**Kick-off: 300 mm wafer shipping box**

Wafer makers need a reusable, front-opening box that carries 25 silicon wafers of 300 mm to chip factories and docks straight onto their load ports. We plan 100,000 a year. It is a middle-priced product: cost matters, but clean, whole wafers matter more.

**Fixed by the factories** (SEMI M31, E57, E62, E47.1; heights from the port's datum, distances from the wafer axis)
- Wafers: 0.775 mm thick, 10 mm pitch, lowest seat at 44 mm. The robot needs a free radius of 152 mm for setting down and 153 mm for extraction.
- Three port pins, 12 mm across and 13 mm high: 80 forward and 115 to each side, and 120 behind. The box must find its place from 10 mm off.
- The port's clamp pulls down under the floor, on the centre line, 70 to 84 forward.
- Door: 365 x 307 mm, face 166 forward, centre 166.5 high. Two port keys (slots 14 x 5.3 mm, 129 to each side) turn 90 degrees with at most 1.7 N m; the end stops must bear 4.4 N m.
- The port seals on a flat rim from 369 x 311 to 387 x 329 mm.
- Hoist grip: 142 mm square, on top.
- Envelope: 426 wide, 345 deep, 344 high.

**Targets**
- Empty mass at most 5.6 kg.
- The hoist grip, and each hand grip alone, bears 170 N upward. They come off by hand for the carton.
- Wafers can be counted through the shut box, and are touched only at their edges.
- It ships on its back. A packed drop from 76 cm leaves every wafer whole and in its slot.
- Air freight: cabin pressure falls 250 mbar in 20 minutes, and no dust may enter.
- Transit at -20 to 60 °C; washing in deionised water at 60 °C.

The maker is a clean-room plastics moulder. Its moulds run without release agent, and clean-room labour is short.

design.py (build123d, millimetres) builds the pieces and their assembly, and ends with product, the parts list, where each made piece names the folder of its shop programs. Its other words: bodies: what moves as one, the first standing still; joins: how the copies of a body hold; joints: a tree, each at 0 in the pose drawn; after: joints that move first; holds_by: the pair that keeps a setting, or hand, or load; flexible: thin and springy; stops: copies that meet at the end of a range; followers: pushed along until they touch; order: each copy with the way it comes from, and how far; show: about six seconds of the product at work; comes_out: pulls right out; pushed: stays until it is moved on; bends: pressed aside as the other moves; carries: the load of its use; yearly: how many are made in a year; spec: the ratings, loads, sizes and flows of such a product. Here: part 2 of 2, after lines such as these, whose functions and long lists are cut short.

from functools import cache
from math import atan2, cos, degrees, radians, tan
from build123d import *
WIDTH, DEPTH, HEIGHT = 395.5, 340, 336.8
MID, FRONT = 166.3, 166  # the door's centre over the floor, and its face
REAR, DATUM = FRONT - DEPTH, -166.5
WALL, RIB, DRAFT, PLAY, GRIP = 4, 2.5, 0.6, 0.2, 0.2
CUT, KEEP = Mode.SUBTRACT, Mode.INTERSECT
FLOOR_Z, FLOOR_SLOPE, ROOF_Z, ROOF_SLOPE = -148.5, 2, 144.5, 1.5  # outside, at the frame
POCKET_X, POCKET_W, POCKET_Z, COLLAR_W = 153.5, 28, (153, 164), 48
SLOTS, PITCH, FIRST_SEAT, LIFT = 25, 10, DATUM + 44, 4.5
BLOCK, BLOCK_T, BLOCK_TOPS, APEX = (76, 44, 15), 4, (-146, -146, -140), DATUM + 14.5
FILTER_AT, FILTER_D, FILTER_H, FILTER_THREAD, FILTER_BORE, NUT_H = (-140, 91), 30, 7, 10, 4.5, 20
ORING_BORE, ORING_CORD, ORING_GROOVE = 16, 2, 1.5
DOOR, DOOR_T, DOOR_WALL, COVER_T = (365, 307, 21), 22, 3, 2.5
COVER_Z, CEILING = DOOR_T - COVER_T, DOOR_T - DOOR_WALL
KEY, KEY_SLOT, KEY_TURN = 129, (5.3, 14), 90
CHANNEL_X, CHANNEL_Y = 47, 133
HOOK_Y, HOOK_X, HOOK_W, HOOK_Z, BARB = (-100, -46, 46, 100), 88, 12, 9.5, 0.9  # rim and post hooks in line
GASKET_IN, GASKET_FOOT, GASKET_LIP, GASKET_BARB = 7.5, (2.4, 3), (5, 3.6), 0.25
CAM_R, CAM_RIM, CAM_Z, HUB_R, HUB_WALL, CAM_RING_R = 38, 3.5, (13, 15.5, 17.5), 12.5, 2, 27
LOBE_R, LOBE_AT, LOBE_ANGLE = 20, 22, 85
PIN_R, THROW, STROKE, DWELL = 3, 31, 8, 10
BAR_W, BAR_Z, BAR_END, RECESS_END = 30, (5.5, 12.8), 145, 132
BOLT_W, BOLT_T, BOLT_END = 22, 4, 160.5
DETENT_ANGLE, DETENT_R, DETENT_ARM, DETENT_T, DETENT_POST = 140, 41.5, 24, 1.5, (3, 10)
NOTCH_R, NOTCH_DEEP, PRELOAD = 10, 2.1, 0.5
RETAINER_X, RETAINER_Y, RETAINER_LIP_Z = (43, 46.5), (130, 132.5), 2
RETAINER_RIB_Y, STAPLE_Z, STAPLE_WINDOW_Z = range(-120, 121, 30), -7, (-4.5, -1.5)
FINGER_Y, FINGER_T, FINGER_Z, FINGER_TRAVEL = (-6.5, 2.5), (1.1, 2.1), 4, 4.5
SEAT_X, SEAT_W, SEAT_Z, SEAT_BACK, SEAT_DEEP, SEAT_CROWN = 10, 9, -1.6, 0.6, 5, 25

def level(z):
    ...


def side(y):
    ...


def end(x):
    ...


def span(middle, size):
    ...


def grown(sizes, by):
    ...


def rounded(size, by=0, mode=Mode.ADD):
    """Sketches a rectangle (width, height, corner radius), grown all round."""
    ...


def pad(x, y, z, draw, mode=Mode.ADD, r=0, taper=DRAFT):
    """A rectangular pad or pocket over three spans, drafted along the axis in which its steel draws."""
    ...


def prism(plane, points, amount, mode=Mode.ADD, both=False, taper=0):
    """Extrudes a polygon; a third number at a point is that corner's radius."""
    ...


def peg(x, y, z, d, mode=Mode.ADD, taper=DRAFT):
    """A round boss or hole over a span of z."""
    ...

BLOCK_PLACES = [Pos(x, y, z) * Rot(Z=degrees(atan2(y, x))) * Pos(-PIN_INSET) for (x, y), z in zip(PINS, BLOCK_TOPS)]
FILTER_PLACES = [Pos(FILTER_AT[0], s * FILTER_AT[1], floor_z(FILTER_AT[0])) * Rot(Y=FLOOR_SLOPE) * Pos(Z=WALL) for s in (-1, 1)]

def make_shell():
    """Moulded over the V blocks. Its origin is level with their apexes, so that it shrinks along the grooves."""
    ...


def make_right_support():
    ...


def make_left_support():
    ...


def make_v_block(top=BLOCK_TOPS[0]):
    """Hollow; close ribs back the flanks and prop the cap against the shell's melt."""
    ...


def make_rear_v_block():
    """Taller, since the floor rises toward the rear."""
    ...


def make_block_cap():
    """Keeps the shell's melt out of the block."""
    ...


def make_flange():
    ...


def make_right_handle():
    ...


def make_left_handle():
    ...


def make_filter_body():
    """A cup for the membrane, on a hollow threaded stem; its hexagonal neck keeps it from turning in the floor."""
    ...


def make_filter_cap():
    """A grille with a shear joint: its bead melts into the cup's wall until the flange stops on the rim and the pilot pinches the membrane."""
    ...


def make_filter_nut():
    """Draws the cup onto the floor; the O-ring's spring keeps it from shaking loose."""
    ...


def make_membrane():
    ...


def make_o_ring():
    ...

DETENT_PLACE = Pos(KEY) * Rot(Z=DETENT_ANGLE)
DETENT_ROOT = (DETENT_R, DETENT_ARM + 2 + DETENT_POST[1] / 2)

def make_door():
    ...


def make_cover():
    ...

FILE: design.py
def make_cam():
    """The key turns it; two tracks in its back drive the bars, and their ends stop it."""
    low, web, high = CAM_Z
    with BuildLine() as track:  # an eccentric arc between two dwells, which take up the key's lost motion
        thrown = CenterArc((0, 0), THROW, 90, DWELL)
        drawn = CenterArc((0, 0), THROW - STROKE, 90 + KEY_TURN - DWELL, DWELL)
        TangentArc(thrown @ 1, drawn @ 0, tangent=thrown % 1)
    slot, bank = (Face(track.wire().offset_2d(PIN_R + by)) for by in (PLAY, HUB_WALL))
    notches = PolarLocations(CAM_R + NOTCH_R - NOTCH_DEEP, 360 // KEY_TURN, DETENT_ANGLE).locations
    with BuildPart() as cam:
        with BuildSketch(level(low)):
            Circle(CAM_R)
            with PolarLocations(LOBE_AT, 2, LOBE_ANGLE):
                Circle(LOBE_R)
            with Locations(*notches):
                Circle(NOTCH_R, mode=CUT)
        extrude(amount=high - low)
        with BuildSketch(level(low)):  # the back is cored out round the two tracks
            Circle(CAM_R - CAM_RIM)
            with Locations(*notches):
                Circle(NOTCH_R + CAM_RIM + 1, mode=CUT)
            with PolarLocations(0, 2):
                add(bank, mode=CUT)
                add(slot)
        extrude(amount=web - low, mode=CUT)
        with BuildSketch(level(high)):
            Circle(CAM_RING_R)
            Circle(CAM_RING_R - 1.5, mode=CUT)
        extrude(amount=-0.5, mode=CUT)
        for root, tip, socket in ((high, COVER_Z - PLAY, COVER_Z - PLAY), (web, DOOR_WALL, 8)):
            peg(0, 0, (root, tip), 2 * HUB_R)
            peg(0, 0, (tip, root), 2 * (HUB_R - HUB_WALL), CUT)
            pad(span(0, KEY_SLOT[0] + 4), span(0, KEY_SLOT[1] + 4), (root, socket), "z", r=3)
        pad(span(0, KEY_SLOT[0] + 0.3), span(0, KEY_SLOT[1] + 0.3), (COVER_Z, 7), "z", CUT)
    return cam.part


def make_latch_bar():
    low, high = BAR_Z
    heel = THROW - 2 * PIN_R
    with BuildPart() as bar:
        pad(span(0, BAR_W), (heel, BAR_END), BAR_Z, "z", r=2)
        pad(span(0, BAR_W - 2 * RIB), (heel - 3, RECESS_END), (high, low + RIB), "z", CUT, r=1.5)
        pad(span(0, BAR_W - 2 * RIB), (RECESS_END + RIB, BAR_END - 3), (low, high - RIB), "z", CUT, r=1.5)
        # The bolt's sloped nose draws the door the last 1.6 onto its gasket
        with BuildPart():
            pad(span(0, BOLT_W), (BAR_END - 1, BOLT_END), (low, low + BOLT_T), "z")
            prism(Plane.YZ, [(BOLT_END - 4, low + BOLT_T), (BOLT_END, low + BOLT_T - 1.6), (BOLT_END, low + BOLT_T)], BOLT_W, CUT, both=True)
        peg(0, THROW, (low + RIB, CAM_Z[1] - PLAY), 2 * PIN_R + 0.1)
        peg(0, THROW, (low, high), PIN_R - 0.5, CUT)
    return bar.part


def make_detent():
    """A leaf whose nose clicks into the cam's rim at both ends of the turn; the cover keeps it on its post."""
    nose, top = CAM_R - NOTCH_DEEP - PRELOAD, COVER_Z - 2 * PLAY
    sleeve, bore = ([span(at, size + 2 * by) for at, size in zip(DETENT_ROOT, DETENT_POST)] for by in (2, 2 * PLAY))
    with BuildPart() as detent:
        pad(*sleeve, (top, DOOR_WALL), "z", r=1.5)
        with BuildSketch(level(top)):
            with Locations((DETENT_R, DETENT_ARM / 2 + 0.5)):
                Rectangle(DETENT_T, DETENT_ARM + 1)
            with Locations(((nose + DETENT_R + 1) / 2, 0)):
                SlotOverall(DETENT_R + 1 - nose, 3)
        extrude(amount=CAM_Z[0] - top, taper=DRAFT)
        pad(*bore, (top, DOOR_WALL), "z", CUT)
        with BuildSketch(level(DOOR_WALL)):  # crush ribs
            with Locations(DETENT_ROOT):
                with GridLocations(DETENT_POST[0] - GRIP + DETENT_T, DETENT_POST[1] - 3, 2, 2):
                    Circle(DETENT_T / 2)
                with GridLocations(0, DETENT_POST[1] - GRIP + DETENT_T, 1, 2):
                    Circle(DETENT_T / 2)
        extrude(amount=3)
    return detent.part


def make_gasket():
    (width, depth), (reach, drop) = GASKET_FOOT, GASKET_LIP
    foot = [(width / 2, 0), (0.8, 0.5), (0.8, 1.3), (width / 2 + GASKET_BARB, 1.6), (0.6, depth)]
    path = rounded(DOOR, -GASKET_IN).wire()
    with BuildPart() as gasket:  # drawn free: the frame's shoulder bends the lip back by 1.6, a quarter of the section's height
        with BuildSketch(Plane.XZ):
            with Locations((DOOR[0] / 2 - GASKET_IN, 0)):
                Polygon(*foot, *[(-x, z) for x, z in reversed(foot)], (reach - 0.6, -drop), (reach, -drop), (reach, 0.6 - drop),
                        (0.7, 0), align=None)
        sweep(path=path)
    return gasket.part


FINGER = [(SEAT_X + SEAT_W / 2 - 1, SEAT_BACK - FINGER_T[0] / 2, FINGER_T[0]), (RETAINER_X[0] - 1.5, FINGER_Z, FINGER_T[1]),
          (RETAINER_X[0] + 1, FINGER_Z, FINGER_T[1] + 1.7)]  # x and z of its middle line, and its thickness


def make_retainer():
    """A frame with a pair of tapered fingers for each wafer. They are bent by 4 less the door's bow, and press it with about 4.5 N."""
    (low, high), lip = grown(FINGER_Y, -0.4), SEAT_Z - SEAT_DEEP
    with BuildPart() as finger:  # the V seat is crowned along the wafer's rim, and its long lower flank scoops the wafer off its shelves
        with BuildSketch(end(SEAT_X)):
            Polygon((-PITCH, SEAT_BACK + 1), (-PITCH, lip), (low, lip), (0, SEAT_Z), (high, lip), (PITCH, lip), (PITCH, SEAT_BACK + 1), align=None)
        revolve(axis=Axis((SEAT_X, 0, SEAT_Z + SEAT_CROWN), (0, 1, 0)))
        pad(span(SEAT_X, SEAT_W), FINGER_Y, (SEAT_BACK, lip - 1), "z", KEEP)
        prism(side(sum(FINGER_Y) / 2), [(x, z - t / 2) for x, z, t in FINGER] + [(x, z + t / 2) for x, z, t in reversed(FINGER)],
              (high - low + 0.6) / 2, both=True)
        mirror(about=Plane.YZ)
    with BuildPart() as retainer:
        with BuildSketch(level(FINGER_Z)) as frame:
            RectangleRounded(2 * RETAINER_X[1], 2 * RETAINER_Y[1], 3)
            Rectangle(2 * RETAINER_X[0], 2 * RETAINER_Y[0], mode=CUT)
        for z in (CEILING, RETAINER_LIP_Z):
            extrude(frame.sketch, z - FINGER_Z, taper=DRAFT)
        with BuildPart():  # a barbed tab on each end bar snaps into the door; pressed inward, it lets go
            (a, b), catch = grown(RETAINER_Y, -0.1), STAPLE_WINDOW_Z[0] + PLAY / 2
            prism(Plane.YZ, [(a, FINGER_Z), (a + 0.4, STAPLE_Z - 3), (b - 0.1, STAPLE_Z - 3), (b, catch), (CHANNEL_Y + 0.8, catch),
                             (CHANNEL_Y + 0.8, catch + 0.6), (b, 0), (b, FINGER_Z)], HOOK_W / 2, both=True)
            mirror(about=Plane.XZ)
        with BuildSketch(level(FINGER_Z)):  # beads that set its height in the channel
            with GridLocations(2 * RETAINER_X[0] - 6, 2 * (CHANNEL_Y - 1.1), 2, 2):
                Circle(1)
        extrude(amount=CEILING - 1 - FINGER_Z, taper=DRAFT)
        with Locations(*[(0, FIRST_SEAT + LIFT + k * PITCH) for k in range(SLOTS)]):
            add(finger.part)
    return retainer.part


if __name__ == "__main__":
    body = Pos(Z=MID)
    door = body * end(FRONT - DOOR_T).location
    bays = [door * Rot(Z=180), door]
    v_block, block_cap = make_v_block(), make_block_cap()
    cover, cam, bar, detent = make_cover(), make_cam(), make_latch_bar(), make_detent()
    filter_body, filter_cap, filter_nut = make_filter_body(), make_filter_cap(), make_filter_nut()
    membrane, o_ring = make_membrane(), make_o_ring()
    assembly = Compound(children=[
        body * Pos(Z=APEX) * make_shell(),  # Shell-1
        body * make_left_support(),  # Left support-1
        body * make_right_support(),  # Right support-1
        *[body * place * v_block for place in BLOCK_PLACES[:2]],  # V block
        body * BLOCK_PLACES[2] * make_rear_v_block(),  # Rear V block-1
        *[body * place * block_cap for place in BLOCK_PLACES],  # Block cap
        body * make_flange(),  # Robotic flange-1
        body * make_left_handle(),  # Left handle-1
        body * make_right_handle(),  # Right handle-1
        *[body * place * filter_body for place in FILTER_PLACES],  # Filter body
        *[body * place * filter_cap for place in FILTER_PLACES],  # Filter cap
        *[body * place * filter_nut for place in FILTER_PLACES],  # Filter nut
        *[body * place * membrane for place in FILTER_PLACES],  # Membrane
        *[body * place * Pos(Z=ORING_GROOVE / 2) * o_ring for place in FILTER_PLACES],  # O-ring
        door * make_door(),  # Door-1
        door * make_gasket(),  # Gasket-1
        door * make_retainer(),  # Retainer-1
        *[bay * cover for bay in bays],  # Cover
        *[bay * Pos(KEY) * cam for bay in bays],  # Cam
        *[door * Pos(x) * Rot(Z=a) * bar for x in (-KEY, KEY) for a in (0, 180)],  # Latch bar
        *[bay * DETENT_PLACE * detent for bay in bays],  # Detent
    ])


def copies(name, count=2):
    return [f"{name}-{n + 1}" for n in range(count)]


KEYS, BARS = {1: -KEY, 2: KEY}, {1: (1, 1), 2: (1, -1), 3: (2, 1), 4: (2, -1)}  # bar: its key, and up or down
UNLATCHED = {f"key {n}": -KEY_TURN for n in KEYS}
BLOCKS = [*copies("V block"), "Rear V block-1"]
FLOOR_UP = Vector(0, 0, 1).rotate(Axis.Y, FLOOR_SLOPE)
STEM_THREAD = {"male": True, "d": FILTER_THREAD, "pitch": 1.5, "from": [0, 0, -WALL / 2], "to": [0, 0, -WALL - NUT_H]}
NUT_THREAD = {**STEM_THREAD, "male": False, "from": [0, 0, -WALL]}

product = {
    "name": "300 mm front opening wafer shipping box",
    "yearly": 100000,
    "pieces": {
        "Shell": {"folder": "shell", "material": "PC", "finish": "clear"},
        "Left support": {"folder": "left_support", "material": "PC", "finish": "#d8d8d8 plastic"},
        "Right support": {"folder": "right_support", "material": "PC", "finish": "#d8d8d8 plastic"},
        "V block": {"folder": "v_block", "material": "PBT-GF30", "finish": "white plastic"},
        "Rear V block": {"folder": "rear_v_block", "material": "PBT-GF30", "finish": "white plastic"},
        "Block cap": {"folder": "block_cap", "material": "PBT-GF30", "finish": "white plastic"},
        "Robotic flange": {"folder": "flange", "material": "PC", "finish": "black plastic"},
        "Left handle": {"folder": "left_handle", "material": "PC", "finish": "white plastic"},
        "Right handle": {"folder": "right_handle", "material": "PC", "finish": "white plastic"},
        "Filter body": {"folder": "filter_body", "material": "PP", "finish": "white plastic", "threads": [STEM_THREAD]},
        "Filter cap": {"folder": "filter_cap", "material": "PP", "finish": "white plastic"},
        "Filter nut": {"folder": "filter_nut", "material": "PP", "finish": "white plastic", "threads": [NUT_THREAD]},
        "Membrane": {"bought": "PTFE filter membrane disc 25 x 0.2, laminated, 1 um", "material": "PTFE", "finish": "white plastic", "grams": 0.1},
        "O-ring": {"bought": f"ORING {ORING_BORE}x{ORING_CORD}", "material": "rubber FKM", "finish": "white rubber"},
        "Door": {"folder": "door", "material": "PC", "finish": "clear"},
        "Gasket": {"folder": "gasket", "material": "rubber FKM", "finish": "#e4e4e4 plastic"},
        "Retainer": {"folder": "retainer", "material": "PC", "finish": "#efe9e0 plastic"},
        "Cover": {"folder": "cover", "material": "PC", "finish": "clear"},
        "Cam": {"folder": "cam", "material": "acetal (POM)", "finish": "#ececec plastic"},
        "Latch bar": {"folder": "latch_bar", "material": "PEEK", "finish": "#f0e0d0 plastic"},
        "Detent": {"folder": "detent", "material": "acetal (POM)", "finish": "white plastic", "flexible": True},
    },
    "bodies": {
        "box": ["Shell-1"],
        "door": ["Door-1", "Gasket-1", "Retainer-1", *copies("Cover"), *copies("Detent")],
        **{f"cam {n}": [f"Cam-{n}"] for n in (1, 2)},
        **{f"bar {n}": [f"Latch bar-{n}"] for n in BARS},
    },
    "joins": [
        *[[copy, "Shell-1", "snap"] for copy in ("Left support-1", "Right support-1", "Left handle-1", "Right handle-1", "Robotic flange-1")],
        *[["Shell-1", copy, "overmould"] for copy in BLOCKS + copies("Block cap", 3)],
        *[[cap, block, "press"] for cap, block in zip(copies("Block cap", 3), BLOCKS)],
        *[[cap, cup, "weld"] for cap, cup in zip(copies("Filter cap"), copies("Filter body"))],  # ultrasonic
        *[[copy, "Door-1", "snap"] for copy in ("Retainer-1", *copies("Cover"))],
        *[[copy, "Door-1", "press"] for copy in ("Gasket-1", *copies("Detent"))],
    ],
    "joints": [
        {"name": "door", "type": "slide", "on": "box", "moves": "door", "at": [FRONT, 0, MID], "axis": [1, 0, 0], "range": [0, 120],
         "comes_out": True, "after": UNLATCHED, "holds_by": ["Latch bar-1", "Shell-1"]},
        *[{"name": f"key {n}", "type": "hinge", "on": "door", "moves": f"cam {n}", "at": [FRONT, y, MID], "axis": [1, 0, 0],
           "range": [-KEY_TURN, 0], "holds_by": [f"Detent-{n}", f"Cam-{n}"]} for n, y in KEYS.items()],
        *[{"name": f"bolt {n}", "type": "slide", "on": "door", "moves": f"bar {n}", "at": [POCKET_X, KEYS[key], MID], "axis": [0, 0, way],
           "range": [-STROKE, 0]} for n, (key, way) in BARS.items()],
    ],
    "followers": [{"joint": f"bolt {n}", "between": [f"Latch bar-{n}", f"Cam-{key}"], "pushed": True} for n, (key, way) in BARS.items()],
    "stops": [{"joint": f"key {n}", "at": at, "between": [f"Cam-{n}", f"Latch bar-{2 * n}"]} for n in KEYS for at in (-KEY_TURN, 0)],
    "bends": [["Gasket-1", "Shell-1"], *[[f"Detent-{n}", f"Cam-{n}"] for n in KEYS]],
    "order": [
        {"put": BLOCKS},
        {"put": copies("Block cap", 3), "from": [0, 0, 1], "travel": 10},
        {"put": ["Shell-1"], "from": [0, 0, 1], "travel": 40},
        *[{"group": f"filter {n}", "steps": [
            {"put": [f"Filter body-{n}"]},
            *[{"put": [f"{name}-{n}"], "from": FLOOR_UP, "travel": 10} for name in ("Membrane", "Filter cap")],
            {"put": [f"O-ring-{n}"], "from": -FLOOR_UP, "travel": 30}]} for n in (1, 2)],
        *[{"put": [f"@filter {n}"], "path": [FLOOR_UP * 40, [DEPTH, 0, 0]]} for n in (1, 2)],
        {"put": copies("Filter nut"), "from": -FLOOR_UP, "travel": 40},
        {"put": ["Left support-1", "Right support-1"], "from": [1, 0, 0], "travel": 280},
        {"group": "door", "steps": [
            {"put": ["Door-1"]},
            *[{"put": [f"Latch bar-{n}"], "path": [[0, 0, -11 * way], [30, 0, 0]]} for n, (key, way) in BARS.items()],
            *[{"put": copies(name), "from": [1, 0, 0], "travel": 30} for name in ("Cam", "Detent", "Cover")],
            {"put": ["Gasket-1", "Retainer-1"], "from": [-1, 0, 0], "travel": 30}]},
        {"put": ["@door"], "from": [1, 0, 0], "travel": 60},  # seated with its bolts drawn, then latched by the keys
        {"put": ["Robotic flange-1", "Left handle-1", "Right handle-1"], "from": [-1, 0, 0], "travel": 280},
    ],
    "show": [
        {"move": UNLATCHED, "seconds": 1.2},
        {"move": {"door": 120}, "seconds": 1.8},
        {"move": {"door": 0}, "seconds": 1.8},
        {"move": {"key 1": 0, "key 2": 0}, "seconds": 1.2},
    ],
    "carries": [{"on": ["Left support-1", "Right support-1"], "newtons": 32}],
    "spec": {
        "size": [DEPTH, WIDTH, HEIGHT], "wafer": 300, "range_c": [-20, 60],
        "grams": 5040,
        "work": [{"drive": "key 1", "by": "motor", "rated": 1700, "out": "bolt 1", "travel": STROKE, "newtons": 40}],
        "loads": [{"joint": "key 1", "newton_metres": 4.4},
                  *[{"on": copy, "newtons": 170, "way": [0, 0, 1]} for copy in ("Robotic flange-1", "Left handle-1", "Right handle-1")]],
        "mates": [["Shell-1", "FOUP base", [0, 0, MID + DATUM], [0, 0, 1]], ["Door-1", "FOUP door", [FRONT, 0, MID], [1, 0, 0]],
                  ["Left support-1", "wafer slots 300", [0, 0, MID + FIRST_SEAT], [0, 0, 1]], ["Robotic flange-1", "top flange 142"]],
    },
}
